**Background**

Youth clubs, offices and families want a foosball table that stands up to daily play. Two or four people stand at its long sides, and slide and twist rods that carry the figures. Each team has a keeper, two defenders, five midfielders and three attackers, on four rods. We plan 2,000 tables a year. It is a mid-priced product: cost matters, but so does a long life.

**Goals**

- A playing area of at least 1,000 x 600 mm, for stock 34 mm balls of 22 g.
- The keeper can meet a ball anywhere in the goal mouth.
- A slow ball does not come to rest where no figure reaches it.
- Rods turn fully, slide under 5 N or less, and lie 750 to 950 mm above the floor.
- The ball can be served from either long side without reaching over the field.
- A scored ball stays in the goal and comes out beside the team that conceded.
- Scores up to ten are shown without power.
- A damaged row can be changed with hand tools while the cabinet stays together.

**Constraints**

- Without rods, the table fits within 1,650 x 950 mm and is no more than 1,000 mm high.
- With every rod pulled out, it takes no more than 2,000 mm of width.
- It weighs no more than 80 kg. Two people carry it by its ends, each lifting about 350 N.
- Someone sits on a long side: 1,000 N anywhere along it, without yielding or tipping.
- A player leans on the end of any handle with 200 N, and slams a rod home with 500 N.
- It is used indoors, at 10 to 40 °C. Each corner can be levelled by at least 10 mm.

---

**1. What sets the sizes**

The 1,650 mm length has to hold the field and a ball return behind each goal. I choose a stock tempered glass sheet, 1,145 x 700 x 5 mm, printed green. It is flat and hard, and weighs 10 kg. With 108.5 mm behind each goal line, the end panels and the rounded end covers, the table is 1,465 mm long. A 1,400 mm field would bring it to 1,720 mm.

Eight rods stand 142 mm apart, 75.5 mm above the glass. The boots reach 70 mm from the axis, so they clear the glass by 5.5 mm and neighbouring rows pass each other by 2 mm.

**2. Rods that reach without filling the room**

Telescopic rods would not stick out toward the opponent. But inside a 16 mm tube with a 10 mm bore, the fixed bar could be only about 9.5 mm across, with a quarter of the tube's section modulus (84 against 341 mm³), and each rod would need another sliding fit. I use one tube through both walls. Its free end, with its buffer, can stand 404 mm out of the opposite wall, or about 425 with the spring squeezed solid; that is the price. A thrust rod can hit a child in the face, and a rounded plug 16 mm across could enter an eye socket, which is about 40 mm wide. So the end carries a soft polyurethane buffer 50 mm across. With the spring squeezed solid, the end of the defence tube goes 17.5 mm into the bearing; a neck 25 mm long, no thicker than the rod, keeps the buffer's head 7.5 mm off it. The buffer's stem is pressed into the tube, and pulls out to change a row. Two risks remain. Its rounded face still reaches 5.5 mm into an opening 40 mm wide, and when the defence rod is pulled out hard, the gap between head and bearing closes from 28 to 7.5 mm and can pinch a finger. Before release the neck must grow to 42.5 mm, to keep open the 25 mm that ISO 13854 gives a finger; the buffer's size, shape and softness have to be tested against both risks, and whether it stays on in play and yet comes off by hand.

Travel ends where a spring on the rod meets a bearing:

| Row | Figure spacing | Travel |
|---|---|---|
| Midfield | 116 mm | 113 mm |
| Attack | 189 mm | 199 mm |
| Defence | 233 mm | 344 mm |
| Keeper | – | 146 mm |

With a 22 mm boot, the outfield rows leave no gap between figures. A keeper free to run from wall to wall would need at least 2,124 mm of room with both rods out. Collars at 217 mm each side of him stop him just short of the posts. His boot then covers 84 mm each way, and a ball inside the 204 mm mouth has its centre within 85 mm.

The worst rod load is 200 N at the end of the defence handle, pulled out 522 mm from the wall's inner face. That gives 104,400 N mm / 341 mm³ = 306 MPa. At the outer figure's key dimples, turned into the plane of bending, it is about 96,400 x 7.45 / 1,990 = 361 MPa. Mild steel would bend, so the tube is cold-drawn C45, 16 x 3 mm, which yields above 400 MPa. Solid bars would add about 5.5 kg to the table.

**3. Changing a row in a closed cabinet**

Figures are moulded round the rod and locked in its dimples; handles are pressed on. A one-piece bush would be trapped between them. Each bearing is therefore two nylon halves inside the wall and two caps outside, drawn together by screws. With them off, a 38 mm hole remains, and the 33 mm handle passes through it.

The free end, its buffer pulled off, must leave its wall before the last figure meets the other one. The midfield rod needs 97 mm of slide and has 101.5. The attack rod has the same 4.5 mm to spare.

**4. Keeping the ball moving**

Side strips 40 mm wide fall from 4 to 0.5 mm, and corner ramps fall at 6 degrees. Forming these slopes in the playfield itself would give up the flat stock sheet, so they are separate ABS pieces stuck to the glass. From 20 to 40 °C a strip's end moves about 336 x 20 x 0.00008 = 0.54 mm on the glass. A hard glue line would be strained heavily, so 1 mm foam tape takes the movement, with a 1 mm gap at each end of the strip.

**5. Serving, scoring and getting the ball back**

A cup at midfield on each side leads the ball through a 39 mm bore. Behind the goal mouth the back leans forward at 45 degrees, faced with 6 mm of foam, and knocks the ball down through an open floor. A vee trough falls 2 degrees to a tray in the conceding team's wall. The tray's lip is 18.5 mm high, above the ball's centre, so a rolling ball stays until it is picked out. Ten beads on a rail at each end keep the score.

**6. A cabinet that can be sat on**

The walls are 27 mm plywood, 270 mm high. With 1,000 N midway between legs 920 mm apart, the stress is 230,000 / 328,000 = 0.7 MPa; losing half the section to holes and grooves would only double it. The glass lies on a 12 mm MDF board, housed in 8 mm grooves and carried by two beech braces and the tops of the legs.

Four separate legs would leave the wall joints to resist sideways racking. I weld each pair to a crossbar. The legs are 100 x 40 x 2 mm box section and lean out 11 degrees toward the ends. Steel angles on their edges take the wall bolts, so that these do not crush the hollow tube.

**7. Making 2,000 a year**

- Plywood and MDF: sawn, bored and routed. The side wall's pockets are all cut from its inner face.
- Strips, edge bands and return troughs: extruded and sawn, as each has one section.
- Ramps, goals, covers, trays, cups, beads, bearings, handles and end buffers: injection moulded; the ramps, covers and bearings are cored to keep their walls even. 64,000 bearing halves a year easily carry a mould.
- Figures and keeper's collars: polyurethane, moulded on the rod.
- Rods: tube cut, chamfered, spotted for the keys and chromed.
- Leg frames: sawn, MIG welded and powder coated.
- Corner brackets: stamped, bent and zinc plated.
- Feet: polypropylene, moulded round a bought M10 bolt.
- Buffer springs: coiled from stainless wire. Goal pads: die-cut foam. Score rails: sawn, drilled and blackened.
- Bought: glass, ball, foam tape, bolts, nuts and screws.

**8. Closing the cabinet round the rods**

1. Mould the figures on the rods; add springs and handles.
2. Fit bands, cup and tray to each side wall. Tape the ramps and strips.
3. Set board, braces, goal walls with their goals, and end panels with their troughs into one side wall.
4. Lay the glass on silicone, and press down that side's ramps and strip.
5. Pass the rods through the wall's open holes.
6. Press down the other ramps and strip, slide on the second wall and draw both up with the tie bolts.
7. Bolt the leg frames and corner brackets to the side walls; screw the goals to the end panels, and fit the covers.
8. Close the bearings round the rods, press in the end buffers, and level the table.

**9. Check against the brief**

- Playing area: met, 1,145 x 700 mm.
- Keeper covers the mouth: met.
- No dead spots: missed. A band about 13 mm wide midway between rods is out of reach. So is a larger pocket beside each keeper: more than about 100 mm off the middle, within about 150 mm of the goal line, and not on a ramp. This is what his short travel costs. Before release the corner ramps must be reshaped to cover the pocket without crossing the goal mouth or rising under the defenders' boots, and be tried with slow balls. Closing the band would mean moving the rods, so the buyer must also say by then whether a ball may be freed by hand there. The model still has the corner ramps as they were before this reshaping.
- Rod height: met, 848 mm. Full turn: met.
- Sliding force: to be tested. The heaviest tube weighs 12 N; at a friction of 0.3 that is 3.6 N, plus the share of figures, handle and buffer.
- Serving from either side: met.
- Scored ball stays in: to be tested. Return to the conceding side: met.
- Score to ten: met.
- Row change: to be tested, with 4.5 mm to spare on the midfield and attack rods.
- Size without rods: met, 1,465 x 842 x 905 mm, over cups and beads.
- Width with rods out: met, 1,746 mm, or about 1,787 with the springs squeezed solid.
- Mass: estimated at 70 to 73 kg; to be weighed.
- 350 N lift at each end: to be tested. Gussets tie the cover's nose to its outer screw tabs.
- 1,000 N on a side: the wall does not yield, and the table does not tip, as the load falls at most 13 mm outside the feet sideways and 53 mm endways: at most 53 N m, against some 250 from the table's own weight. The leg joint is the weak spot. With the load at the wall's end, and no help from floor friction, it sees about 1,325 N x 0.15 m = 199 N m. Clamping should hold about 200 when new but only 100 once the wood relaxes. The joint may then shift by its bolt play until the bolts bear on the wood, at about 2 MPa. Close-fitting dowels from the steel angles into the walls must prevent that; they aren't in the model yet. To be tested.
- 200 N on a handle: to be tested, as 361 MPa at the dimples leaves a thin margin.
- 500 N slam: met at the wall, where the flange rims press at 500 / 436 = 1.1 MPa, where even spruce bears 2.5 across the grain; the handle's grip on the tube, the figures' keys and the bearings' webs are to be tested.
- Levelling: met, 15 mm. The feet have no stop when screwed out, so the manual must give that limit.
- Temperature: met by calculation for the strips, as they and the ramps take up about 0.8 mm of the 1 mm gap; bearings and press fits are to be tested at 10 and 40 °C.
- Long life: not shown. Fatigue of the rods at their dimples has to be worked out, and bearing wear tested.
- Price: not costed; parts, moulds and assembly have to be priced for 2,000 a year.

design.py (build123d, millimetres) builds the pieces and their assembly, and ends with product, the parts list, where each made piece names the folder of its shop programs. Its other words: bodies: what moves as one, the first standing still; joins: how the copies of a body hold; joints: a tree, each at 0 in the pose drawn; after: joints that move first; loose: taken away before the rest moves; stops: copies that meet at the end of a range; order: each copy with the way it comes from, and how far; show: about six seconds of the product at work; carries: the load of its use; yearly: how many are made in a year; spec: the ratings, loads, sizes and flows of such a product. Part 1 of 2:

FILE: design.py
"""Foosball table with eight pass-through rods."""
from math import cos, degrees, radians, sin, sqrt, tan

from build123d import *


# Cabinet
GLASS_L, GLASS_W, GLASS_T, GLASS_GAP = 1145, 700, 5, 1
LENGTH, TOP, WALL_H, WALL_T, BAND_T, BAND_R = 1400, 885, 270, 27, 2, 0.8
FIELD_DEPTH = 112.5
PANEL_T = 18  # end panels and goal walls
BOARD_T, GROOVE = 12, 8  # board under the glass, housed dry in grooves, so that the side walls unbolt
WOOD_PLAY, PANEL_PLAY, END_PLAY = 0.4, 0.8, 1  # the housings take boards at their thickest
BRACE_W, BRACE_H, BRACE_R, BRACE_Y = 25, 50, 5, 200
TIE_L, TIE_HOLE, TIE_DEPTH, DOWEL_D, DOWEL_L, DOWEL_AT = 70, 6.6, 55, 10, 20, 45  # M6 bolts and cross dowels draw the walls onto the braces
SIDE_X, GOAL_Y, PANEL_Y = GLASS_W / 2 + GLASS_GAP, GLASS_L / 2 + GLASS_GAP, LENGTH / 2 - PANEL_T
BOTTOM, FIELD_Z = TOP - WALL_H, TOP - FIELD_DEPTH
BOARD_Z = FIELD_Z - GLASS_T - BOARD_T
BOARD_L, BRACE_L, BRACE_Z = 2 * (GOAL_Y + PANEL_T), 2 * (SIDE_X + GROOVE), BOARD_Z - BRACE_H / 2
HOUSED_W, PANEL_H = BRACE_L - 2 * END_PLAY, WALL_H - BAND_T
CORE_L, CORE_H = LENGTH - 2 * BAND_T, WALL_H - 2 * BAND_T
GOAL_WALL_H = FIELD_DEPTH + GLASS_T - BAND_T
BOLT_HOLE, BOLT_INSET, BOLT_Z = 8.5, 36, (TOP - 18, TOP - 128)  # DIN 603 M8 carriage bolts
WALL_BOLT_L, PANEL_BOLT_L, BOLT_THREAD, BEARING_SCREW_L, SCORER_SCREW_L = 45, 35, 22, 30, 30
BRACKET_LEG, BRACKET_H, BRACKET_T, BRACKET_R, BRACKET_HOLE, BRACKET_CORNER = 55, 140, 2, 2, 9, 5
WASHER_T, PILOT, PILOT_DEPTH, SCREW_HOLE = 1.6, 2.8, 14, 4.8  # ISO 7089 M8; 3.9 pan-head screws
DRILL_POINT, DRAFT = 0.3, 0.6

# Field, goals and ball
STRIP_W, STRIP_H, RAMP_ARM, RAMP_CUT, RAMP_SLOPE, RAMP_WALL = 40, 4, 235, 220, 6, 2.5
LIP = 0.5  # the land at the thin edge of strips and ramps
# Strips and ramps grow more than the glass, so they lie on elastic foam tape, sunk in their undersides
TAPE_W, TAPE_T, TAPE_SEAT_W, TAPE_SEAT_DEPTH = 12, 1, 16, 0.9
STRIP_TAPE_L, RAMP_TAPE_L, RAMP_TAPE_AT = 660, 220, 127  # a ramp's tape runs across its corner, this far from the tip
STRIP_GAP = 1  # room to grow at each end of a strip
STRIP_L = GLASS_L - 2 * (RAMP_ARM + STRIP_GAP)
GOAL_W, GOAL_H, GOAL_R, GOAL_WALL, FRAME_W, FRAME_T = 204, 80, 18, 3, 7, 2
GOAL_DEPTH, GOAL_BACK_H, GOAL_SLOPE, GOAL_APRON, GOAL_SCREW_X, GOAL_SCREW_Z = PANEL_Y - GOAL_Y, 22, 45, 32, 91, 11
NOTCH = GOAL_WALL + 1
PAD_W, PAD_UP, PAD_DOWN, PAD_T = 170, 74, 50, 6  # foam on the goal's back, above and below its knee, deadens a shot
WINDOW_W, WINDOW_H, WINDOW_R, WINDOW_Y, WINDOW_Z = 112, 90, 24, 626, BOTTOM + 67  # takes the ball tray
TRAY_L, TRAY_WALL, TRAY_PLAY, TRAY_LIP, TRAY_RIM, TRAY_SCREW_Z = 33, 3, 0.5, 18, 8, 53.5  # wide enough for a hand
CHANNEL_W, CHANNEL_T, CHANNEL_FALL, CHANNEL_VEE, CHANNEL_Z = 110, 3, 2, 30, BOTTOM + 92  # ball return
CHANNEL_LOW, CHANNEL_BACK, CHANNEL_FRONT = -50, 20, 34  # the vee's root and the walls' tops, from the line of the screws
CHANNEL_END, CHANNEL_SCREW_X, DRIVER_HOLE = SIDE_X + WALL_T - TRAY_L - TRAY_PLAY, (-250, 0, 250), 12
INLET_FLANGE_T, INLET_REACH, INLET_DROP, RING_T = 3, 44, 28, 3
INLET_BORE, INLET_TUBE, INLET_D = 39, 45, 46  # the cup's tube and its hole in the wall
BALL_D, BALL_Y = 34, -320

# Rods
ROD_D, ROD_PITCH, ROD_Z = 16, 142, TOP - 37
ROD_WALL, ROD_CHAMFER = 3, 0.5
KEY_D, KEY_DEPTH, KEYS, STOP_KEYS = 6, 0.5, (-9, 0, 9), (-11, 11)  # dimples on both sides key each moulding to the tube
# Row: station along the table, figures, their spacing, rod's middle to its free end, and to its handle
ROWS = {"keeper": (-3.5, 1, 0, 481, 517), "defence": (-2.5, 2, 233, 560, 601),
        "midfield": (-0.5, 5, 116, 448, 476), "attack": (1.5, 3, 189, 491, 521)}
ROD_Y = [(i - 3.5) * ROD_PITCH for i in range(2 * len(ROWS))]
FIGURE_W, SHOULDER_D, HEAD_Z, HEAD_D, HEAD_H = 35, 25, 28, 18, 23
FIGURE_REACH = ROD_PITCH / 2 - 1  # the boots of neighbouring rods pass each other
NECK_D, CREASE_W, CREASE_DEPTH = 12, 1, 0.5
CROWN_Z, BOOT_W, BOOT_H, BOOT_T = 39, 22, 14, 12
LEG_CORE_D, LEG_CORE_X, LEG_CORE_Z = 5.2, 4.8, -12  # trunk and legs are cored from the soles
HEAD_CORE_D, HEAD_CORE_Z = 2.4, 14  # a thin pin in the crown cores head and neck
# One side of the body: height, centre, half width, half depth
CHEST, BELT = (-10, 6.5, 10.2, 12.3), (-21, 5.7, 8.8, 10.5)
BODY = [(16, 2, 5, 4), (12.5, 6, 9, 8.5), (5, 6.5, 10.5, 12.5), (-3, 6.5, 10.5, 13.5), CHEST, BELT,
        (-32, 5.5, 7.5, 10), (-41, 5, 6.5, 8.8), (-50, 4.8, 5.7, 7), (-59, 4.8, 5.4, 5.5)]
STOP_X, STOP_L, STOP_D, STOP_END_D, STOP_FLATS = 217, 32, 28, 23, 25
SPRING_D, SPRING_WIRE, SPRING_L, SPRING_COILS = 23, 2.5, 38, 5
HANDLE_L, HANDLE_D, HANDLE_NECK, HANDLE_LIP = 100, 33, 22, 29
HANDLE_DEPTH, HANDLE_GRIP, HANDLE_LEAD = 92, 0.4, 4  # the bore is this much under the rod, and is pressed on
# The handle's outline: diameter, distance from its mouth, corner radius
HANDLE = [(HANDLE_LIP, 0, 2), (HANDLE_LIP, 4, 2), (HANDLE_NECK, 10, 8), (HANDLE_NECK, 27, 60), (HANDLE_D, 57, 40), (HANDLE_D, HANDLE_L, 11)]
FLUTES, FLUTE_R, FLUTE_DEPTH, FLUTE_FROM = 6, 9, 1.2, 62
# The soft buffer on a rod's free end; its neck keeps its head off the bearing even with the spring squeezed solid
BUFFER_D, BUFFER_H, BUFFER_R, BUFFER_WALL, BUFFER_NECK, BUFFER_STEM = 50, 25, 18, 6, 25, 25
FLANGE_D, FLANGE_T, BEARING_WALL, BEARING_PLAY = 58, 7, 2.5, 0.4
SEAT_D, SEAT_PLAY = 38, 0.4  # with its split bearings off, a rod is angled out through this hole, handle and all
SLEEVE_L, CAP_L, CAP_BORE, POST_Y, WEB_T, WEBS = 21, 5, 17.5, 14, 2, 4

# End covers and scorers
COVER_W, COVER_BACK, COVER_BOW, COVER_H, SKIRT, COVER_WALL, COVER_EDGE = 772, 133, 26, 12, 5, 3, 6
COVER_FRONT = -COVER_WALL
# The inner tabs hang from the skirt onto the goal wall; the outer ones, from the top onto the end panel, take a lift at the nose
TAB_T, TAB_ROOT = (COVER_WALL, 4.4), (-SKIRT, COVER_H - COVER_WALL)
TAB_Y = (-TAB_T[0] / 2, LENGTH / 2 - GOAL_Y + TAB_T[1] / 2)
TAB_X, TAB_DROP, TAB_R, TAB_W = (-294, 0, 294), 14, 7, 40
GUSSET_X, GUSSET_H = (-14, 0, 14), 13  # from each outer tab to the nose
RIB_T, RIB_X = 1.8, (-364, -230, -80, 80, 230, 364)
PLAQUE_L, PLAQUE_W, PLAQUE_Y, PLAQUE_DEPTH = 116, 40, 108, 0.6
SCORE_Y, TROUGH_L, TROUGH_W, TROUGH_DEPTH, BLOCK_X, RAIL_D = 42, 334, 20, 10.5, 148, 10
BEADS, BEAD_L, BEAD_W, BEAD_BALL, BEAD_PLAY = 10, 22, 18, 26.5, 0.5
RAIL_Z = COVER_H - TROUGH_DEPTH + BEAD_PLAY + BEAD_W / 2
RAIL_L, RAIL_HOLE = 2 * BLOCK_X + BEAD_L, 4.5
BEAD_TRAVEL = 2 * BLOCK_X - (BEADS + 1) * BEAD_L
SINK_D, SINK_HOLE, BOSS_D, BOSS_PILOT, BOSS_L = 7.2, 3.8, 7, 2.5, 16  # 3.5 countersunk screws

# Stand
LEG_W, LEG_D, TUBE_R = 40, 100, 4
TUBE_WALL, LEG_LEAN = 2, 11  # the legs lean out toward the ends
LEG_Y, LEG_Z = 589, 30
FRAME_PLAY = 1  # a side: the frame is welded this much narrow and drops in; its bolts spring the legs out onto the walls
LEG_X, LEG_L = SIDE_X - FRAME_PLAY - LEG_W / 2, (BOARD_Z - LEG_Z) / cos(radians(LEG_LEAN))  # the field board rests on the legs
CLEAT_W, CLEAT_H, CLEAT_T, CLEAT_L, CLEAT_GAUGE, CLEAT_PITCH = 50, 30, 4, 124, 33, 90  # an angle on each edge of a leg takes two bolts
CLEAT_Y, CLEAT_Z = (LEG_D / 2 + CLEAT_GAUGE) / cos(radians(LEG_LEAN)), BOTTOM + 71
LEG_BOLT_Z = [CLEAT_Z + s * CLEAT_PITCH / 2 * cos(radians(LEG_LEAN)) for s in (-1, 1)]
BAR_H, BAR_T, BAR_Z, BAR_OFFSET, BAR_L, VENT = 50, 20, 195, 32, 2 * LEG_X - LEG_W, 4
PLATE_L, PLATE_W, PLATE_T, PLATE_HOLE = 101, 39, 4, 12.3  # lies over the leg's end
TEE_D, TEE_T, TEE_BARREL, TEE_L = 25, 1.5, 12, 12  # M10 tee weld nut
FOOT_D, FOOT_H, FOOT_RIM, FOOT_HUB, FOOT_WALL, FOOT_OFFSET = 70, 20, 8, 24, 3.5, 23
STUD_Z, STUD_L, STUD_PITCH, FOOT_TRAVEL = 17.5, 35, 1.5, 15  # ISO 4017 M10
PLATE_Z = LEG_Z - PLATE_T
FOOT_OUT = PLATE_Z - TEE_T - FOOT_H  # how far the foot stands screwed out
STUD_PLACE = Pos(0, 0, STUD_Z) * Rot(180, 0, 0)

UP, DOWN = (Align.CENTER, Align.CENTER, Align.MIN), (Align.CENTER, Align.CENTER, Align.MAX)


def downward(z):
    """A sketch plane at height z that extrudes down; y keeps its way."""
    return Plane((0, 0, z), x_dir=(-1, 0, 0), z_dir=(0, 0, -1))


def sides(builder, axis=Axis.Z):
    """The faces of an extrusion that run along it."""
    return builder.faces().filter_by(axis, reverse=True)


def leg_y(z):
    """Distance of a leg's centre line from midfield at height z."""
    return LEG_Y - (z - LEG_Z) * tan(radians(LEG_LEAN))


def figure_x(row):
    _, count, spacing, _, _ = ROWS[row]
    return [(i - (count - 1) / 2) * spacing for i in range(count)]


def key_x(row):
    stops = [x + key for x in (-STOP_X, STOP_X) for key in STOP_KEYS]
    return [x + key for x in figure_x(row) for key in KEYS] + stops * (row == "keeper")


def buffer_x(row):
    """Where the buffer spring bears on the outer figure or stop."""
    return STOP_X + STOP_L / 2 if row == "keeper" else figure_x(row)[-1] + FIGURE_W / 2


def stroke(row):
    """Travel each way until a buffer spring meets its bearing."""
    return SIDE_X - FLANGE_T - SPRING_L - buffer_x(row)


# Hole patterns: (along the board, height above the floor)
END_BOLTS = [(PANEL_Y - BOLT_INSET, z) for z in BOLT_Z] + [(leg_y(z) + s * CLEAT_Y, z) for z in LEG_BOLT_Z for s in (-1, 1)]  # bracket and leg
WALL_BOLTS = [(s * y, z) for s in (-1, 1) for y, z in END_BOLTS]
TIE_BOLTS = [(s * BRACE_Y, BRACE_Z) for s in (-1, 1)]
TRAY_SCREWS = [(WINDOW_Y, WINDOW_Z + s * TRAY_SCREW_Z) for s in (-1, 1)]
PANEL_BOLTS = [(s * (SIDE_X - BOLT_INSET), z) for s in (-1, 1) for z in BOLT_Z]
TAB_SCREWS = [(x, TOP - TAB_DROP) for x in TAB_X]
GOAL_SCREWS = [(s * GOAL_SCREW_X, FIELD_Z + GOAL_SCREW_Z) for s in (-1, 1)]
CHANNEL_SCREWS = [(x * cos(radians(CHANNEL_FALL)), CHANNEL_Z - x * sin(radians(CHANNEL_FALL))) for x in CHANNEL_SCREW_X]


def turned(*points):
    with BuildPart() as part:
        with BuildSketch(Plane.XZ):
            Polygon(*points, align=None)
        revolve(axis=Axis.Z)
    return part.part


def drilled(d, depth):
    """What a twist drill takes out, from z = 0 down, with its point."""
    with BuildPart() as hole:
        with BuildSketch(Plane.XZ):
            Polygon((0, 0), (0, -depth - DRILL_POINT * d), (d / 2, -depth), (d / 2, 0), align=None)
        revolve(axis=Axis.Z)
    return hole.part


def core_pin(d, length):
    """A drafted pin, d across at its tip on the origin, that widens along +z."""
    with BuildPart() as pin:
        Cone(d / 2, d / 2 + length * tan(radians(DRAFT)), length, align=UP)
    return pin.part


def waisted_bore(d, length):
    """The bore that two drafted pins leave when they meet at z = 0."""
    pin = core_pin(d, length)
    with BuildPart() as bore:
        add(pin)
        mirror(about=Plane.XY)
    return bore.part


def make_side_wall():
    """Inner face at z = 0; y is the height above the floor."""
    with BuildPart() as wall:
        with Locations((0, BOTTOM + WALL_H / 2)):
            Box(CORE_L, CORE_H, WALL_T, align=DOWN)
        with BuildSketch():
            with Locations((0, BOARD_Z + (BOARD_T + WOOD_PLAY) / 2)):
                SlotCenterToCenter(BOARD_L, BOARD_T + WOOD_PLAY)
            with Locations((0, BOARD_Z + BOARD_T + WOOD_PLAY / 2 + GOAL_WALL_H / 2)), GridLocations(2 * GOAL_Y + PANEL_T, 0, 2, 1):
                Rectangle(PANEL_T + PANEL_PLAY, GOAL_WALL_H + WOOD_PLAY)
            with Locations((0, BOARD_Z - (BRACE_H - BRACE_R) / 2)), GridLocations(2 * BRACE_Y, 0, 2, 1):
                RectangleRounded(BRACE_W + WOOD_PLAY, BRACE_H + BRACE_R, BRACE_R)
        extrude(amount=-GROOVE, mode=Mode.SUBTRACT)
        with BuildSketch():
            with Locations((WINDOW_Y, WINDOW_Z)):
                RectangleRounded(WINDOW_W, WINDOW_H, WINDOW_R)
        extrude(amount=-WALL_T, mode=Mode.SUBTRACT)
        for d, spots in ((SEAT_D, [(y, ROD_Z) for y in ROD_Y]), (INLET_D, [(0, ROD_Z - INLET_DROP)]),
                         (BOLT_HOLE, WALL_BOLTS), (TIE_HOLE, TIE_BOLTS), (PILOT, TRAY_SCREWS)):
            with Locations(spots):
                Hole(d / 2)
    return wall.part


def band(length):
    with BuildPart() as strip:
        with BuildSketch(Plane.YZ):
            RectangleRounded(WALL_T, BAND_T, BAND_R)
        extrude(amount=length / 2, both=True)
    return strip.part


def make_long_band():
    return band(CORE_L)


def make_short_band():
    return band(WALL_H)


def make_end_panel():
    """Outer face at z = 0; y is the height above the floor."""
    pilot = drilled(PILOT, PILOT_DEPTH)
    with BuildPart() as panel:
        with Locations((0, TOP - PANEL_H / 2)):
            Box(2 * SIDE_X, PANEL_H, PANEL_T, align=DOWN)
        with Locations(PANEL_BOLTS):
            Hole(BOLT_HOLE / 2)
        with Locations(TAB_SCREWS):
            add(pilot, mode=Mode.SUBTRACT)
        with Locations([(x, z, -PANEL_T) for x, z in GOAL_SCREWS + CHANNEL_SCREWS]):
            add(pilot, rotation=(180, 0, 0), mode=Mode.SUBTRACT)
    return panel.part


def goal_mouth(grow, floor):
    """The goal's outline, grown all round, and carried down to floor."""
    with BuildSketch() as mouth:
        with Locations((0, floor)):
            Rectangle(GOAL_W + 2 * grow, GOAL_H + grow - floor, align=(Align.CENTER, Align.MIN))
        fillet(mouth.vertices().group_by(Axis.Y)[-1], GOAL_R + grow)
    return mouth.sketch


def make_goal_wall():
    """Field face at z = 0; y is the height above the floor."""
    mouth, pilot = goal_mouth(NOTCH, -GLASS_T), drilled(PILOT, PILOT_DEPTH)
    with BuildPart() as wall:
        with BuildSketch():
            with Locations((0, FIELD_Z - GLASS_T + GOAL_WALL_H / 2)):
                Rectangle(HOUSED_W, GOAL_WALL_H)
            with Locations((0, FIELD_Z)):
                add(mouth, mode=Mode.SUBTRACT)
        extrude(amount=-PANEL_T)
        with Locations(TAB_SCREWS):
            add(pilot, mode=Mode.SUBTRACT)
    return wall.part


def make_field_board():
    """Notched at each goal, so that the ball drops off the glass."""
    with BuildPart() as board:
        with BuildSketch():
            Rectangle(BOARD_L, HOUSED_W)
            with GridLocations(BOARD_L, 0, 2, 1):
                RectangleRounded(2 * PANEL_T, GOAL_W + 2 * NOTCH, GROOVE, mode=Mode.SUBTRACT)
        extrude(amount=-BOARD_T)
    return board.part


def make_brace():
    bore = drilled(TIE_HOLE, TIE_DEPTH)
    with BuildPart() as brace:
        with BuildSketch(Plane.YZ):
            RectangleRounded(BRACE_W, BRACE_H, BRACE_R)
        extrude(amount=BRACE_L / 2, both=True)
        with Locations(Rot(0, 90, 0), Rot(0, -90, 0)), Locations((0, 0, BRACE_L / 2)):
            add(bore, mode=Mode.SUBTRACT)
        with Locations(Plane.XZ), GridLocations(BRACE_L - 2 * DOWEL_AT, 0, 2, 1):
            Hole(DOWEL_D / 2)
    return brace.part


def make_bracket():
    """The heel stands on the z axis."""
    with BuildPart() as bracket:
        with BuildSketch() as section:
            Rectangle(BRACKET_LEG, BRACKET_T, align=Align.MIN)
            Rectangle(BRACKET_T, BRACKET_LEG, align=Align.MIN)
            fillet(section.vertices().sort_by_distance((BRACKET_T, BRACKET_T))[0], BRACKET_R)
            fillet(section.vertices().sort_by_distance((0, 0))[0], BRACKET_R + BRACKET_T)
        extrude(amount=BRACKET_H / 2, both=True)
        fillet(bracket.edges().filter_by(Axis.Y).group_by(Axis.X)[-1] + bracket.edges().filter_by(Axis.X).group_by(Axis.Y)[-1], BRACKET_CORNER)
        with Locations(Plane.XZ, Plane.YZ), Locations((BOLT_INSET, 0)), GridLocations(0, BOLT_Z[0] - BOLT_Z[1], 1, 2):
            Hole(BRACKET_HOLE / 2, 2 * BRACKET_T)
    return bracket.part


def strip_section():
    """A wedge, rebated for the tape under its thick edge."""
    return [(0, TAPE_SEAT_DEPTH), (TAPE_SEAT_W, TAPE_SEAT_DEPTH), (TAPE_SEAT_W, 0), (STRIP_W, 0), (STRIP_W, LIP), (0, STRIP_H)]


def make_side_strip():
    with BuildPart() as strip:
        with BuildSketch(Plane.YZ):
            Polygon(*strip_section(), align=None)
        extrude(amount=STRIP_L / 2, both=True)
    return strip.part


def make_corner_ramp():
    """Two arms of the side strip's slope, and a hollow slope across the corner, with a seat for the tape behind its edge."""
    slope = tan(radians(RAMP_SLOPE))
    arm_top = Plane((0, 0, STRIP_H), z_dir=(0, (STRIP_H - LIP) / STRIP_W, 1))
    corner_top = Plane((RAMP_CUT, 0, LIP), z_dir=(slope / sqrt(2), slope / sqrt(2), 1))
    height = RAMP_CUT * slope

    def wedge(outline, top):
        with BuildPart() as block:
            with BuildSketch():
                Polygon(*outline, align=None)
            extrude(amount=height)
            draft(sides(block), Plane.XY, 1)
            split(bisect_by=top, keep=Keep.BOTTOM)
        return block.part

    def recess(reach, top):
        side = reach * sqrt(2) - RAMP_WALL
        return wedge([(RAMP_WALL, RAMP_WALL), (side, RAMP_WALL), (RAMP_WALL, side)], top)

    arm = wedge([(0, 0), (RAMP_ARM, 0), (RAMP_ARM, STRIP_W), (0, STRIP_W)], arm_top)
    corner = wedge([(0, 0), (RAMP_CUT, 0), (0, RAMP_CUT)], corner_top)
    hollow = recess(RAMP_TAPE_AT - TAPE_SEAT_W / 2, corner_top.offset(-RAMP_WALL))
    seat = recess(RAMP_TAPE_AT + TAPE_SEAT_W / 2, Plane.XY.offset(TAPE_SEAT_DEPTH))
    with BuildPart() as ramp:
        add(arm)
        mirror(about=Plane((0, 0, 0), z_dir=(1, -1, 0)))
        add(corner)
        add([hollow, seat], mode=Mode.SUBTRACT)
    return ramp.part


def tape(length):
    """At its free thickness; its seat presses it onto the glass."""
    with BuildPart() as strip:
        Box(length, TAPE_W, TAPE_T, align=UP)
    return strip.part

def goal_hood(grow, floor):
    """The goal's body from its mouth back along -z. The sloping back knocks the ball down."""
    mouth = goal_mouth(grow, floor)
    with BuildPart() as hood:
        with BuildSketch(downward(FRAME_T)):
            add(mouth)
        extrude(amount=FRAME_T + GOAL_DEPTH - GOAL_WALL + grow)
        draft(sides(hood), downward(FRAME_T), 1)
        split(bisect_by=Plane((0, GOAL_BACK_H, -GOAL_DEPTH), z_dir=(0, -tan(radians(GOAL_SLOPE)), 1)).offset(GOAL_WALL - grow), keep=Keep.TOP)
    return hood.part

def make_goal():
    """The frame lies on the goal wall at z = 0; y is the height above the glass."""
    outside, inside = goal_hood(GOAL_WALL, 0), goal_hood(0, -2 * GOAL_APRON)
    frame = goal_mouth(FRAME_W, 0)
    with BuildPart() as goal:
        with BuildSketch():
            add(frame)
        extrude(amount=FRAME_T)
        add(outside)
        with BuildSketch(Plane.XY.offset(-GOAL_DEPTH)):  # the back runs on down to the channel
            with Locations((0, (GOAL_SCREW_Z - GOAL_APRON) / 2)):
                Rectangle(GOAL_W - 2 * GOAL_WALL, GOAL_APRON + GOAL_SCREW_Z)
        extrude(amount=GOAL_WALL)
        add(inside, mode=Mode.SUBTRACT)
        with Locations((0, GOAL_SCREW_Z, -GOAL_DEPTH)), GridLocations(2 * GOAL_SCREW_X, 0, 2, 1):
            Hole(SCREW_HOLE / 2, GOAL_WALL)
    return goal.part


def make_goal_pad():
    """Stuck into the knee of the goal's back, which lies along x."""
    with BuildPart() as pad:
        with BuildSketch(Plane.YZ) as section:
            Rectangle(PAD_DOWN, PAD_T, align=(Align.MAX, Align.MIN))
            Rectangle(PAD_UP, PAD_T, rotation=GOAL_SLOPE, align=Align.MIN)
            fillet(section.vertices().sort_by_distance((0, PAD_T))[0], PAD_T)
            fillet(section.vertices().sort_by_distance((0, 0))[0], 2 * PAD_T)
        extrude(amount=PAD_W / 2, both=True)
    return pad.part


def channel_section():
    """A trough with a vee floor, which breaks the ball's bounce and leads it to the middle of the tray."""
    def skin(inset):
        y, root = CHANNEL_W / 2 - inset, CHANNEL_LOW - (CHANNEL_T - inset) / cos(radians(CHANNEL_VEE))
        knee = root + y * tan(radians(CHANNEL_VEE))
        return [(-y, CHANNEL_BACK), (-y, knee), (0, root), (y, knee), (y, CHANNEL_FRONT)]

    return skin(0) + skin(CHANNEL_T)[::-1]


def make_return_channel():
    """Falls toward +x, and is mitred to the ball tray."""
    half = CHANNEL_END / cos(radians(CHANNEL_FALL))
    with BuildPart() as channel:
        with BuildSketch(Plane.YZ):
            Polygon(*channel_section(), align=None)
        extrude(amount=half + CHANNEL_W, both=True)
        for s in (-1, 1):
            split(bisect_by=Plane((s * half, 0, 0), z_dir=(s, 0, s * tan(radians(CHANNEL_FALL)))), keep=Keep.BOTTOM)
        for s, d in ((1, SCREW_HOLE), (-1, DRIVER_HOLE)):
            with Locations(Plane.XZ.offset(s * CHANNEL_W / 2)), Locations([(x, 0) for x in CHANNEL_SCREW_X]):
                Hole(d / 2, 2 * CHANNEL_T)
    return channel.part


def tray_outline(inset):
    with BuildSketch() as outline:
        RectangleRounded(WINDOW_W - 2 * inset, WINDOW_H - 2 * inset, WINDOW_R - inset)
    return outline.sketch


def make_ball_tray():
    """Lines the window, and keeps the ball behind a lip at the wall's outer face, z = 0."""
    inset = TRAY_PLAY + TRAY_WALL
    outside, inside = tray_outline(TRAY_PLAY), tray_outline(inset - TRAY_L * tan(radians(DRAFT)))
    with BuildPart() as tray:
        with BuildSketch():
            RectangleRounded(WINDOW_W + 2 * TRAY_RIM, WINDOW_H + 4 * TRAY_RIM, WINDOW_R + 2 * TRAY_RIM)
            with Locations((0, TRAY_LIP / 2)):
                RectangleRounded(WINDOW_W - 2 * inset - 1, WINDOW_H - 2 * inset - TRAY_LIP - 1, WINDOW_R - inset, mode=Mode.SUBTRACT)
        extrude(amount=TRAY_WALL)
        fillet(tray.edges().group_by(Axis.Z)[-1], 2)
        with BuildSketch(downward(0)):
            add(outside)
        extrude(amount=TRAY_L, taper=DRAFT)
        with BuildSketch(Plane.XY.offset(-TRAY_L)):
            add(inside)
        extrude(amount=TRAY_L, taper=DRAFT, mode=Mode.SUBTRACT)
        with GridLocations(0, 2 * TRAY_SCREW_Z, 1, 2):
            Hole(SCREW_HOLE / 2)
    return tray.part


def inlet_body(r, r_end):
    """A tube through the wall with a round nose outside; the wall's outer face is z = 0."""
    centre, nose = INLET_REACH - INLET_TUBE / 2, r - 1
    with BuildPart() as body:
        with BuildSketch(Plane.XZ):
            with BuildLine():
                Polyline((0, centre + nose), (0, -WALL_T - RING_T), (r_end, -WALL_T - RING_T), (r, 0), (nose, centre))
                RadiusArc((nose, centre), (0, centre + nose), -nose)
            make_face()
        revolve(axis=Axis.Z)
    return body.part


def inlet_passage():
    """Widens toward the field, so that the ball rolls in."""
    return inlet_body(INLET_BORE / 2, INLET_BORE / 2 + 0.7)


def make_inlet_cup():
    outside, passage = inlet_body(INLET_TUBE / 2, INLET_TUBE / 2 - 0.35), inlet_passage()
    with BuildPart() as cup:
        add(outside)
        with BuildSketch(Plane.YZ):  # the scoop is open above
            Polygon((0, 0), (INLET_D, 0), (INLET_D, INLET_REACH), (-3, INLET_REACH), align=None)
        extrude(amount=INLET_D, both=True, mode=Mode.SUBTRACT)
        with BuildSketch():
            Circle(FLANGE_D / 2)
        extrude(amount=INLET_FLANGE_T)
        fillet(cup.edges().filter_by(GeomType.CIRCLE).group_by(SortBy.RADIUS)[-1].sort_by(Axis.Z)[-1], 1.5)
        add(passage, mode=Mode.SUBTRACT)
    return cup.part


def make_inlet_ring():
    with BuildPart() as ring:
        with BuildSketch():
            Circle(FLANGE_D / 2)
            Circle(INLET_TUBE / 2 - 0.15, mode=Mode.SUBTRACT)
        extrude(amount=RING_T)
        fillet(ring.edges().group_by(Axis.Z)[-1].sort_by(SortBy.RADIUS)[-1], 2)
    return ring.part


def bearing_shell(length, bore_d):
    """Half of a flanged sleeve, on the +y side of the rod; the wall's face is z = 0. Its webs carry a buffer's blow to the wood."""
    skin, seat, rim = FLANGE_T - BEARING_WALL, (SEAT_D - SEAT_PLAY) / 2, FLANGE_D / 2
    bore, lean = waisted_bore(bore_d, SLEEVE_L), tan(radians(DRAFT))
    with BuildPart() as shell:
        with BuildSketch():
            Circle(rim)
        extrude(amount=FLANGE_T, taper=1)
        fillet(shell.edges().sort_by(Axis.Z)[-1], 4)
        with BuildSketch(downward(0)):
            Circle(seat)
        extrude(amount=length, taper=DRAFT)
        for z, inner, outer in ((-length, bore_d / 2 + BEARING_WALL, seat - WEB_T), (0, seat + 1, rim - BEARING_WALL)):
            with BuildSketch(Plane.XY.offset(z)):
                Circle(outer)
                Circle(inner, mode=Mode.SUBTRACT)
                with PolarLocations(0, WEBS, angular_range=180):
                    Rectangle(FLANGE_D, WEB_T, mode=Mode.SUBTRACT)
                Rectangle(FLANGE_D, 2 * WEB_T, mode=Mode.SUBTRACT)
                with Locations((0, POST_Y)):
                    Rectangle(BOSS_D, BOSS_D + 2, mode=Mode.SUBTRACT)
                split(bisect_by=Plane.ZX)
            extrude(amount=skin - z, dir=(0, 0, 1), taper=DRAFT, mode=Mode.SUBTRACT)
        with BuildSketch(Plane.YZ):  # the joint with its twin, drafted both ways
            Polygon((0, 0), (rim * lean, -rim), (FLANGE_D, -rim), (FLANGE_D, rim), (rim * lean, rim), align=None)
        extrude(amount=FLANGE_D, both=True, mode=Mode.INTERSECT)
        add(bore, mode=Mode.SUBTRACT)
    return shell.part


def make_bearing_half():
    """Two of these close round the rod from inside the cabinet, and guide it."""
    shell, pilot = bearing_shell(SLEEVE_L, ROD_D + BEARING_PLAY), core_pin(BOSS_PILOT, SLEEVE_L + FLANGE_T)
    with BuildPart() as half:
        add(shell)
        with Locations(downward(FLANGE_T - BEARING_WALL)), Locations((0, POST_Y)):
            add(pilot, mode=Mode.SUBTRACT)
    return half.part


def make_bearing_cap():
    """Screwed to a bearing half from outside, so that the two clamp the wall; it touches the rod only when that bends."""
    shell, clearance = bearing_shell(CAP_L, CAP_BORE), waisted_bore(SINK_HOLE, FLANGE_T)
    with BuildPart() as cap:
        add(shell)
        with Locations((0, POST_Y)):
            add(clearance, mode=Mode.SUBTRACT)
        with Locations((0, POST_Y, FLANGE_T)):
            Cone(0, SINK_D / 2, SINK_D / 2, align=DOWN, mode=Mode.SUBTRACT)
    return cap.part


def keyed_bar(start, end, keys):
    """The outside of a rod along x, with a dimple front and back at each key."""
    dimple = drilled(KEY_D, KEY_DEPTH)
    with BuildPart() as bar:
        with BuildSketch(Plane.YZ.offset(start)):
            Circle(ROD_D / 2)
        extrude(amount=end - start)
        with Locations([(x, 0) for x in keys]), Locations(Rot(90, 0, 0), Rot(-90, 0, 0)), Locations((0, 0, ROD_D / 2)):
            add(dimple, mode=Mode.SUBTRACT)
    return bar.part


def rod_ends(row):
    return -ROWS[row][3], ROWS[row][4] + HANDLE_DEPTH


def rod(row):
    bar = keyed_bar(*rod_ends(row), key_x(row))
    with BuildPart() as tube:
        add(bar)
        chamfer([tube.edges().sort_by(Axis.X)[end] for end in (0, -1)], ROD_CHAMFER)
        with Locations(Plane.YZ):
            Hole(ROD_D / 2 - ROD_WALL)
    return tube.part


def make_keeper_rod():
    return rod("keeper")


def make_defence_rod():
    return rod("defence")


def make_midfield_rod():
    return rod("midfield")


def make_attack_rod():
    return rod("attack")


def drafted_ends(length):
    """What is left of a length along x when both its ends are drafted from the plane y = 0."""
    with BuildPart() as slab:
        with BuildSketch():
            Trapezoid(length, length, 90 - DRAFT, align=(Align.CENTER, Align.MIN))
            mirror(about=Plane.XZ)
        extrude(amount=2 * FIGURE_REACH, both=True)
    return slab.part


def figure_body():
    """The rod lies along x, and he faces +y."""
    ends = drafted_ends(FIGURE_W)
    with BuildPart() as figure:
        for z, x, half_w, half_d in BODY:
            with BuildSketch(Plane((x, 0, z), x_dir=(-1, 0, 0))):
                Ellipse(half_w, half_d)
        loft()
        for z, x, half_w, half_d in (CHEST, BELT):
            with BuildSketch(Plane((x, 0, z), x_dir=(-1, 0, 0))):
                Circle(FIGURE_W)
                Ellipse(half_w - CREASE_DEPTH, half_d - CREASE_DEPTH, mode=Mode.SUBTRACT)
            extrude(amount=CREASE_W / 2, both=True, mode=Mode.SUBTRACT)
        with BuildSketch(Plane.XZ) as shoulder:
            with Locations((FIGURE_W / 2, 0)):
                Rectangle(FIGURE_W / 4, SHOULDER_D / 2, align=(Align.MAX, Align.MIN))
            fillet(shoulder.vertices().group_by(Axis.Y)[-1], 1)
        revolve(axis=Axis.X)
        add(ends, mode=Mode.INTERSECT)
        split(bisect_by=Plane.YZ, keep=Keep.TOP)
        mirror(about=Plane.YZ)
        with BuildSketch(Plane.XZ):  # head and neck
            with Locations((0, HEAD_Z)):
                Ellipse(HEAD_D / 2, HEAD_H / 2)
                Rectangle(NECK_D, HEAD_Z - ROD_D / 2, align=(Align.CENTER, Align.MAX))
            split(bisect_by=Plane.YZ)
        revolve(axis=Axis.Z)
        split(bisect_by=Plane.XY.offset(CROWN_Z), keep=Keep.BOTTOM)
        with Locations((0, HEAD_D / 2 - 1, HEAD_Z - 1.5)):  # nose
            Sphere(1.8)
        with Locations((0, HEAD_D / 2 + 0.5, HEAD_Z + 1.5)), GridLocations(7, 0, 2, 1):  # eyes
            Sphere(2, mode=Mode.SUBTRACT)
        with Locations((0, HEAD_D / 2 - 1, HEAD_Z - 5.5)):  # mouth
            Cylinder(0.8, HEAD_D / 2, rotation=(0, 90, 0), mode=Mode.SUBTRACT)
        with BuildSketch(Plane.XZ):  # boots
            with Locations((0, BOOT_H / 2 - FIGURE_REACH)):
                RectangleRounded(BOOT_W, BOOT_H, 2)
        mirror(extrude(amount=BOOT_T / 2, taper=8), about=Plane.XZ)
    return figure.part


def leg_cores():
    pin = core_pin(LEG_CORE_D, FIGURE_REACH)
    with BuildPart() as cores:
        with Locations(downward(LEG_CORE_Z)), GridLocations(2 * LEG_CORE_X, 0, 2, 1):
            add(pin)
    return cores.part


def head_core():
    return Pos(0, 0, HEAD_CORE_Z) * core_pin(HEAD_CORE_D, FIGURE_REACH)


def make_figure():
    body, bar, cores = figure_body(), keyed_bar(-FIGURE_W, FIGURE_W, KEYS), [leg_cores(), head_core()]
    with BuildPart() as figure:
        add(body)
        add([bar, *cores], mode=Mode.SUBTRACT)
    return figure.part


def stop_body():
    ends = drafted_ends(STOP_L)
    with BuildPart() as stop:
        with BuildSketch():
            with BuildLine():
                Polyline((-STOP_L / 2, STOP_END_D / 2), (-STOP_L / 2, 0), (STOP_L / 2, 0), (STOP_L / 2, STOP_END_D / 2))
                ThreePointArc((STOP_L / 2, STOP_END_D / 2), (0, STOP_D / 2), (-STOP_L / 2, STOP_END_D / 2))
            make_face()
        revolve(axis=Axis.X)
        with BuildSketch(Plane.YZ):
            RegularPolygon(STOP_FLATS / 2, 6, major_radius=False, rotation=30)
        extrude(amount=STOP_L, both=True, mode=Mode.INTERSECT)
        add(ends, mode=Mode.INTERSECT)
    return stop.part


def make_keeper_stop():
    body, bar = stop_body(), keyed_bar(-STOP_L, STOP_L, STOP_KEYS)
    with BuildPart() as stop:
        add(body)
        add(bar, mode=Mode.SUBTRACT)
    return stop.part


def make_buffer_spring():
    """Captive on the rod; it is squeezed between the outer figure and the bearing at the end of the stroke."""
    with BuildPart() as spring:
        Cylinder(SPRING_D / 2, SPRING_L, align=UP)
        Hole(SPRING_D / 2 - SPRING_WIRE)
    return spring.part


def handle_bore():
    """Flared at its mouth, to start on the rod."""
    r = (ROD_D - HANDLE_GRIP) / 2
    return turned((0, 0), (r + 1, 0), (r, HANDLE_LEAD), (r, HANDLE_DEPTH), (0, HANDLE_DEPTH))


def make_handle():
    """The mouth is at z = 0."""
    bore = handle_bore()
    with BuildPart() as flute:
        with BuildSketch(Plane.XZ):
            with Locations((0, FLUTE_FROM + HANDLE_L / 4)):
                SlotCenterToCenter(HANDLE_L / 2, 2 * FLUTE_R, rotation=90)
            split(bisect_by=Plane.YZ)
        revolve(axis=Axis.Z)
    with BuildPart() as handle:
        with BuildSketch(Plane.XZ) as profile:
            Polygon((0, 0), *((d / 2, z) for d, z, _ in HANDLE), (0, HANDLE_L), align=None)
            for d, z, radius in HANDLE:
                fillet(profile.vertices().sort_by_distance((d / 2, z))[0], radius)
        revolve(axis=Axis.Z)
        with PolarLocations(HANDLE_D / 2 + FLUTE_R - FLUTE_DEPTH, FLUTES, start_angle=30):
            add(flute.part, mode=Mode.SUBTRACT)
        add(bore, mode=Mode.SUBTRACT)
    return handle.part


def make_end_buffer():
    """The tube ends at z = 0; the stem is pressed into it, and pulls out to change a row."""
    r, top = BUFFER_D / 2, BUFFER_NECK + BUFFER_H
    rim, roof, grip = r - BUFFER_WALL, top - BUFFER_WALL, ROD_D / 2 - ROD_WALL + HANDLE_GRIP / 2
    with BuildPart() as buffer:
        with BuildSketch(Plane.XZ) as profile:  # the head is hollow behind, and stem and neck are cored
            Polygon((0, top), (r, top), (r, BUFFER_NECK), (rim + 0.2, BUFFER_NECK), (rim, roof - BUFFER_WALL), (rim - BUFFER_WALL, roof),
                    (ROD_D / 2, roof), (ROD_D / 2 - 0.4, 0), (grip, 0), (grip, HANDLE_LEAD - BUFFER_STEM), (grip - 0.7, -BUFFER_STEM),
                    (2.5, -BUFFER_STEM), (2, roof), (0, roof), align=None)
            fillet(profile.vertices().sort_by_distance((r, top))[0], BUFFER_R)
        revolve(axis=Axis.Z)
    return buffer.part


def cover_body(inset):
    """y runs outward from the goal wall's face; the top of the cabinet is z = 0."""
    with BuildPart() as body:
        for z in (-SKIRT, COVER_H - inset):
            within = inset + (z + SKIRT) * tan(radians(DRAFT))
            x, front, back = COVER_W / 2 - within, within + COVER_FRONT, COVER_BACK - within
            with BuildSketch(Plane.XY.offset(z)) as plan:
                with BuildLine():
                    Polyline((-x, back), (-x, front), (x, front), (x, back))
                    Bezier((x, back), (0, back + 2 * COVER_BOW), (-x, back))
                make_face()
                fillet(plan.vertices(), COVER_EDGE + 2 - inset)
        loft(ruled=True)
        fillet(body.edges().group_by(Axis.Z)[-1], COVER_EDGE - inset)
    return body.part


def cover_tab(root, thickness):
    """A screw tab in the plane y = 0, hanging from the height root."""
    with BuildPart() as tab:
        with BuildSketch(downward(root)):
            Rectangle(TAB_W, thickness)
        extrude(amount=root + TAB_DROP + 2 * TAB_R)
        draft(sides(tab), downward(root), DRAFT)
        with BuildSketch(Plane.XZ) as outline:
            Polygon((0, -TAB_DROP - TAB_R * sqrt(2)), (TAB_W, TAB_W - TAB_DROP - TAB_R * sqrt(2)), (-TAB_W, TAB_W - TAB_DROP - TAB_R * sqrt(2)), align=None)
            fillet(outline.vertices().sort_by(Axis.Y)[0], TAB_R)
            with Locations((0, -TAB_DROP)):
                Circle(SCREW_HOLE / 2, mode=Mode.SUBTRACT)
        extrude(amount=thickness, both=True, mode=Mode.INTERSECT)
    return tab.part


def cover_room():
    """The underside's hollow, with the notches that let the side walls through the inner skirt."""
    inside = cover_body(COVER_WALL)
    with BuildPart() as room:
        add(inside)
        with BuildSketch(Plane.XZ), Locations((0, -SKIRT / 2)), GridLocations(2 * SIDE_X + WALL_T, 0, 2, 1):
            Trapezoid(WALL_T + 4, SKIRT, 85)
        extrude(amount=2 * COVER_WALL, both=True)
    return room.part


def make_end_cover():
    under, floor = COVER_H - COVER_WALL, COVER_H - TROUGH_DEPTH
    outside, inside, tabs = cover_body(0), cover_room(), list(map(cover_tab, TAB_ROOT, TAB_T))
    pilot = core_pin(BOSS_PILOT, BOSS_L)
    with BuildPart() as cover:
        add(outside)
        add(inside, mode=Mode.SUBTRACT)
        for tab, y in zip(tabs, TAB_Y):
            with Locations([(x, y) for x in TAB_X]):
                add(tab)
        with BuildSketch(downward(under)):  # gussets
            for x in (tab + step for tab in TAB_X for step in GUSSET_X):
                nose = COVER_BACK + COVER_BOW * (1 - (2 * x / COVER_W) ** 2) - COVER_WALL / 2
                with Locations((x, (TAB_Y[1] + nose) / 2)):
                    Rectangle(RIB_T, nose - TAB_Y[1])
        extrude(amount=GUSSET_H, taper=1)
        with BuildSketch(downward(under)):  # cross ribs; the outermost stand on the side walls
            with Locations([(x, (LENGTH / 2 - GOAL_Y) / 2) for x in RIB_X]):
                Rectangle(RIB_T, LENGTH / 2 - GOAL_Y - 4 * COVER_WALL)
        extrude(amount=under, taper=1)
        for y, depth in ((PANEL_T * 2 / 3, under + BAND_T), (PANEL_Y - GOAL_Y + PANEL_T / 3, under)):
            with BuildSketch(downward(under)), Locations((0, y)):  # long ribs stand on the goal wall and the end panel
                Rectangle(2 * (SIDE_X - COVER_WALL), RIB_T)
            extrude(amount=depth, taper=1)
        with BuildSketch(downward(under)), Locations((0, SCORE_Y)):
            SlotOverall(TROUGH_L + 2 * COVER_WALL, TROUGH_W + 2 * COVER_WALL)
        extrude(amount=TROUGH_DEPTH, taper=2)
        with BuildSketch(downward(COVER_H)), Locations((0, SCORE_Y)):
            SlotOverall(TROUGH_L, TROUGH_W)
        extrude(amount=TROUGH_DEPTH, taper=2, mode=Mode.SUBTRACT)
        with Locations([(x, SCORE_Y, floor + BEAD_PLAY) for x in (-BLOCK_X, BLOCK_X)]):
            Cone(BOSS_D / 2, BOSS_D / 2 + 0.3, BOSS_L, align=DOWN)
            with Locations((0, 0, 2 - BOSS_L)):
                add(pilot, mode=Mode.SUBTRACT)
        with BuildSketch(Plane.XY.offset(COVER_H)), Locations((0, PLAQUE_Y)):
            SlotOverall(PLAQUE_L, PLAQUE_W)
        extrude(amount=-PLAQUE_DEPTH, mode=Mode.SUBTRACT)
    return cover.part


def make_bead():
    """A die with round corners, bored along x."""
    bore = waisted_bore(RAIL_D + BEAD_PLAY, BEAD_L)
    with BuildPart() as bead:
        with BuildSketch(Plane.YZ):
            Rectangle(BEAD_W, BEAD_W)
        extrude(amount=BEAD_L / 2)
        draft(sides(bead, Axis.X), Plane.YZ, DRAFT)
        mirror(about=Plane.YZ)
        Sphere(BEAD_BALL / 2, rotation=(0, 90, 0), mode=Mode.INTERSECT)
        with Locations(Plane.YZ):
            add(bore, mode=Mode.SUBTRACT)
    return bead.part


def make_end_block():
    bead = make_bead()
    with BuildPart() as block:
        add(bead)
        with Locations((0, 0, BEAD_W / 2)):
            CounterSinkHole(SINK_HOLE / 2, SINK_D / 2, counter_sink_angle=90)
    return block.part


def make_score_rail():
    with BuildPart() as rail:
        Cylinder(RAIL_D / 2, RAIL_L, rotation=(0, 90, 0))
        with GridLocations(2 * BLOCK_X, 0, 2, 1):
            Hole(RAIL_HOLE / 2)
    return rail.part


def box_section(w, h):
    with BuildSketch() as section:
        RectangleRounded(w, h, TUBE_R)
        RectangleRounded(w - 2 * TUBE_WALL, h - 2 * TUBE_WALL, TUBE_R - TUBE_WALL, mode=Mode.SUBTRACT)
    return section.sketch

def make_leg():
    """Along z from the middle of its lower end."""
    section, level = box_section(LEG_W, LEG_D), (0, -tan(radians(LEG_LEAN)), 1)
    with BuildPart() as tube:
        with BuildSketch(Plane.XY.offset(-LEG_D)):
            add(section)
        extrude(amount=LEG_L + 2 * LEG_D)
        split(bisect_by=Plane((0, 0, 0), z_dir=level), keep=Keep.TOP)
        split(bisect_by=Plane((0, 0, LEG_L), z_dir=level), keep=Keep.BOTTOM)
    return tube.part


def make_leg_cleat():
    """The heel stands on the z axis; the wide flange lies on the wall, the narrow one is welded to the leg."""
    with BuildPart() as cleat:
        with BuildSketch():
            Rectangle(CLEAT_W, CLEAT_T, align=Align.MIN)
            Rectangle(CLEAT_T, CLEAT_H, align=Align.MIN)
        extrude(amount=CLEAT_L / 2, both=True)
        with Locations(Plane.XZ), Locations((CLEAT_GAUGE, 0)), GridLocations(0, CLEAT_PITCH, 1, 2):
            Hole(BOLT_HOLE / 2)
    return cleat.part

def make_crossbar():
    section = box_section(BAR_T, BAR_H)
    with BuildPart() as bar:
        with BuildSketch(Plane.YZ):
            add(section)
        extrude(amount=BAR_L / 2, both=True)
        with Locations((0, 0, -BAR_H / 2)):  # vent for welding
            Hole(VENT / 2, 2 * TUBE_WALL)
    return bar.part


def make_foot_plate():
    with BuildPart() as plate:
        with BuildSketch():
            RectangleRounded(PLATE_W, PLATE_L, TUBE_R)
        extrude(amount=PLATE_T)
        with Locations((0, -FOOT_OFFSET)):
            Hole(PLATE_HOLE / 2)
    return plate.part


def foot_body():
    """A ribbed cone."""
    r = FOOT_D / 2
    with BuildPart() as hollow:
        with BuildSketch(Plane.XZ):
            Polygon((FOOT_HUB / 2 - 0.5, 0), (r - FOOT_WALL, 0), (r - FOOT_WALL - 0.5, FOOT_RIM - 2), (FOOT_HUB / 2 + 2, FOOT_H - FOOT_WALL - 0.5),
                    (FOOT_HUB / 2, FOOT_H - FOOT_WALL - 0.5), align=None)
        revolve(axis=Axis.Z)
        with BuildSketch(downward(FOOT_H)):
            with PolarLocations(0, 3, angular_range=180):
                Rectangle(FOOT_D, 2.5)
        extrude(amount=FOOT_H, taper=1, mode=Mode.SUBTRACT)
    with BuildPart() as foot:
        with BuildSketch(Plane.XZ) as profile:
            Polygon((0, FOOT_RIM - 1), (FOOT_HUB / 2 - 4, FOOT_RIM - 1), (FOOT_HUB / 2 - 3.5, 0), (r, 0), (r - 0.2, FOOT_RIM), (FOOT_HUB / 2 + 2, FOOT_H), (0, FOOT_H), align=None)
            fillet(profile.vertices().sort_by_distance((r, FOOT_RIM))[0], 3)
        revolve(axis=Axis.Z)
        add(hollow.part, mode=Mode.SUBTRACT)
    return foot.part


def make_foot():
    """Moulded round the head of its stud."""
    body, stud = foot_body(), make_foot_stud()
    with BuildPart() as foot:
        add(body)
        with Locations(STUD_PLACE):
            add(stud, mode=Mode.SUBTRACT)
    return foot.part


# Bought parts

def hexagon(flats, height):
    with BuildPart() as nut:
        with BuildSketch():
            RegularPolygon(flats / 2, 6, major_radius=False)
        extrude(amount=height)
    return nut.part


def make_foot_stud():
    head = hexagon(16, 6.4)
    with BuildPart() as stud:
        add(head)
        Cylinder(5, STUD_L, align=DOWN)
    return stud.part


def carriage_bolt(length):
    """DIN 603 M8."""
    with BuildPart() as bolt:  # the square neck, which bites into the wood, is left off
        with BuildSketch(Plane.XZ):
            with BuildLine():
                Polyline((0, 4.5), (0, -length), (4, -length), (4, 0), (10, 0), (10, 0.8))
                RadiusArc((10, 0.8), (0, 4.5), -15.5)
            make_face()
        revolve(axis=Axis.Z)
    return bolt.part


def make_tie_bolt():
    """Furniture connector bolt M6, with a flat head and a hexagon socket."""
    body, socket = turned((0, -TIE_L), (3, -TIE_L), (3, 0), (8.5, 0), (8.5, 1.5), (7, 3), (0, 3)), hexagon(4, 3)
    with BuildPart() as bolt:
        add(body)
        add(socket, mode=Mode.SUBTRACT)
    return bolt.part


def make_cross_dowel():
    """Lies along y; its M6 thread runs along x."""
    with BuildPart() as dowel:
        Cylinder(DOWEL_D / 2, DOWEL_L, rotation=(90, 0, 0))
        with Locations(Plane.YZ):
            Hole(3)
    return dowel.part


def sunk_screw(length):
    return turned((0, -length), (1.75, 4 - length), (1.75, -1.75), (3.5, 0), (0, 0))


def make_lock_nut():
    """ISO 7040 M8."""
    body = hexagon(13, 6.8)
    with BuildPart() as nut:
        add(body)
        Cylinder(6, 9.2, align=UP)
        Hole(4)
    return nut.part


def make_weld_nut():
    """M10 tee nut; the floor presses its flange against the plate's underside, z = 0."""
    return turned((5, -TEE_T), (TEE_D / 2, -TEE_T), (TEE_D / 2, 0), (TEE_BARREL / 2, 0), (TEE_BARREL / 2, TEE_L), (5, TEE_L))


if __name__ == "__main__":
    # One half of the table is laid out: the near end, the right wall and the blue team. The other is turned from it.
    near, far = Location(), Rot(0, 0, 180)

    def both(places, part):
        return [half * place * part for half in (near, far) for place in places]

    wall = Plane((SIDE_X, 0, 0), x_dir=(0, -1, 0), z_dir=(-1, 0, 0)).location
    panel = Plane.XZ.offset(LENGTH / 2).location
    goal_wall = Plane((0, -GOAL_Y, 0), x_dir=(-1, 0, 0), z_dir=(0, 1, 0)).location
    cover = Pos(0, -GOAL_Y, TOP) * far
    scorer = cover * Pos(0, SCORE_Y, RAIL_Z)
    flip = Rot(0, 180, 0)
    outer = Pos(0, 0, -WALL_T) * flip

    seats = [wall * Pos(y, ROD_Z) * Rot(0, 0, turn) for turn in (0, 180) for y in ROD_Y]  # upper halves, then lower
    goal = goal_wall * Pos(0, FIELD_Z)
    inlet = wall * Pos(0, ROD_Z - INLET_DROP)
    strip = Pos(GLASS_W / 2, 0, FIELD_Z) * Rot(0, 0, 90)
    ramps = [Pos(GLASS_W / 2, s * GLASS_L / 2, FIELD_Z) * Rot(0, 0, turn) for s, turn in ((-1, 90), (1, 180))]
    corner_z = sum(BOLT_Z) / 2
    # Each bolt with the thickness that it clamps
    wall_bolts = [(wall * Pos(y, z) * outer, WALL_T + (BRACKET_T if z in BOLT_Z else CLEAT_T)) for y, z in WALL_BOLTS]
    panel_bolts = [(panel * Pos(x, z), PANEL_T + BRACKET_T) for x, z in PANEL_BOLTS]
    bolts = wall_bolts + panel_bolts
    inside_screws = [panel * Pos(x, z, -PANEL_T - t) * flip for spots, t in ((GOAL_SCREWS, GOAL_WALL), (CHANNEL_SCREWS, CHANNEL_T)) for x, z in spots]
    tab_screws = [face * Pos(x, z, t - (root + TAB_DROP) * tan(radians(DRAFT)))
                  for face, root, t in zip((goal_wall, panel), TAB_ROOT, TAB_T) for x, z in TAB_SCREWS]
    tray_screws = [wall * Pos(y, z) * outer * Pos(0, 0, TRAY_WALL) for y, z in TRAY_SCREWS]

    def at(row, x=0):
        return Pos(x, ROWS[row][0] * ROD_PITCH, ROD_Z)

    right, left = Rot(0, 90, 0), Rot(0, -90, 0)
    team = [at(row, x) for row in ROWS for x in figure_x(row)]
    collars = [at("keeper", x) for x in (-STOP_X, STOP_X)]
    beads = [scorer * Pos(BLOCK_X - (i + 1) * BEAD_L, 0) for i in range(BEADS)]
    blocks = [scorer * Pos(x, 0) for x in (-BLOCK_X, BLOCK_X)]
    lean, knee = Rot(-LEG_LEAN, 0, 0), BAR_Z - BAR_H / 2
    splay = degrees(FRAME_PLAY / (BOARD_Z - knee))  # the legs as their bolts hold them
    legs = [Pos(s * LEG_X, 0, knee) * Rot(0, s * splay, 0) * Pos(0, -LEG_Y, LEG_Z - knee) * lean for s in (-1, 1)]
    cleats = [Pos(s * SIDE_X, edge * CLEAT_Y - leg_y(CLEAT_Z), CLEAT_Z) * lean * Plane((0, -edge * CLEAT_GAUGE, 0), x_dir=(0, edge, 0), z_dir=(0, 0, s * edge)).location
              for s in (-1, 1) for edge in (-1, 1)]
    feet = [Pos(x, -LEG_Y - FOOT_OFFSET) for x in (-LEG_X, LEG_X)]

    figure, stop, bead, block = make_figure(), make_keeper_stop(), make_bead(), make_end_block()
    pan_screw = turned((0, -16), (0.4, -16), (1.95, -13), (1.95, 0), (3.7, 0), (3.7, 1.9), (2.45, 3.2), (0, 3.2))
    washer = turned((4.2, 0), (8, 0), (8, WASHER_T), (4.2, WASHER_T))

    assembly = Compound(children=[
        *both([wall], make_side_wall()),  # Side wall
        *both([Pos(SIDE_X + WALL_T / 2, 0, z) * Rot(0, 0, 90) for z in (TOP - BAND_T / 2, BOTTOM + BAND_T / 2)], make_long_band()),  # Long band
        *both([Pos(SIDE_X + WALL_T / 2, s * (CORE_L + BAND_T) / 2, BOTTOM + WALL_H / 2) * Plane.ZX.location for s in (-1, 1)], make_short_band()),  # Short band
        *both([panel], make_end_panel()),  # End panel
        *both([goal_wall], make_goal_wall()),  # Goal wall
        Pos(0, 0, BOARD_Z + BOARD_T) * Rot(0, 0, 90) * make_field_board(),  # Field board-1
        *both([Pos(0, -BRACE_Y, BRACE_Z)], make_brace()),  # Brace
        *both([Pos(s * (BRACE_L / 2 - DOWEL_AT), -BRACE_Y, BRACE_Z) for s in (-1, 1)], make_cross_dowel()),  # Cross dowel
        *both([wall * Pos(y, z) * outer for y, z in TIE_BOLTS], make_tie_bolt()),  # Tie bolt
        Pos(0, 0, FIELD_Z) * Box(GLASS_W, GLASS_L, GLASS_T, align=DOWN),  # Glass-1
        *both([Pos(-SIDE_X, -PANEL_Y, corner_z), Pos(SIDE_X, -PANEL_Y, corner_z) * Rot(0, 0, 90)], make_bracket()),  # Bracket
        *both([place for place, _ in wall_bolts], carriage_bolt(WALL_BOLT_L)),  # Wall bolt
        *both([place for place, _ in panel_bolts], carriage_bolt(PANEL_BOLT_L)),  # Panel bolt
        *both([place * Pos(0, 0, -grip) * flip for place, grip in bolts], washer),  # Washer
        *both([place * Pos(0, 0, -grip - WASHER_T) * flip for place, grip in bolts], make_lock_nut()),  # Nut
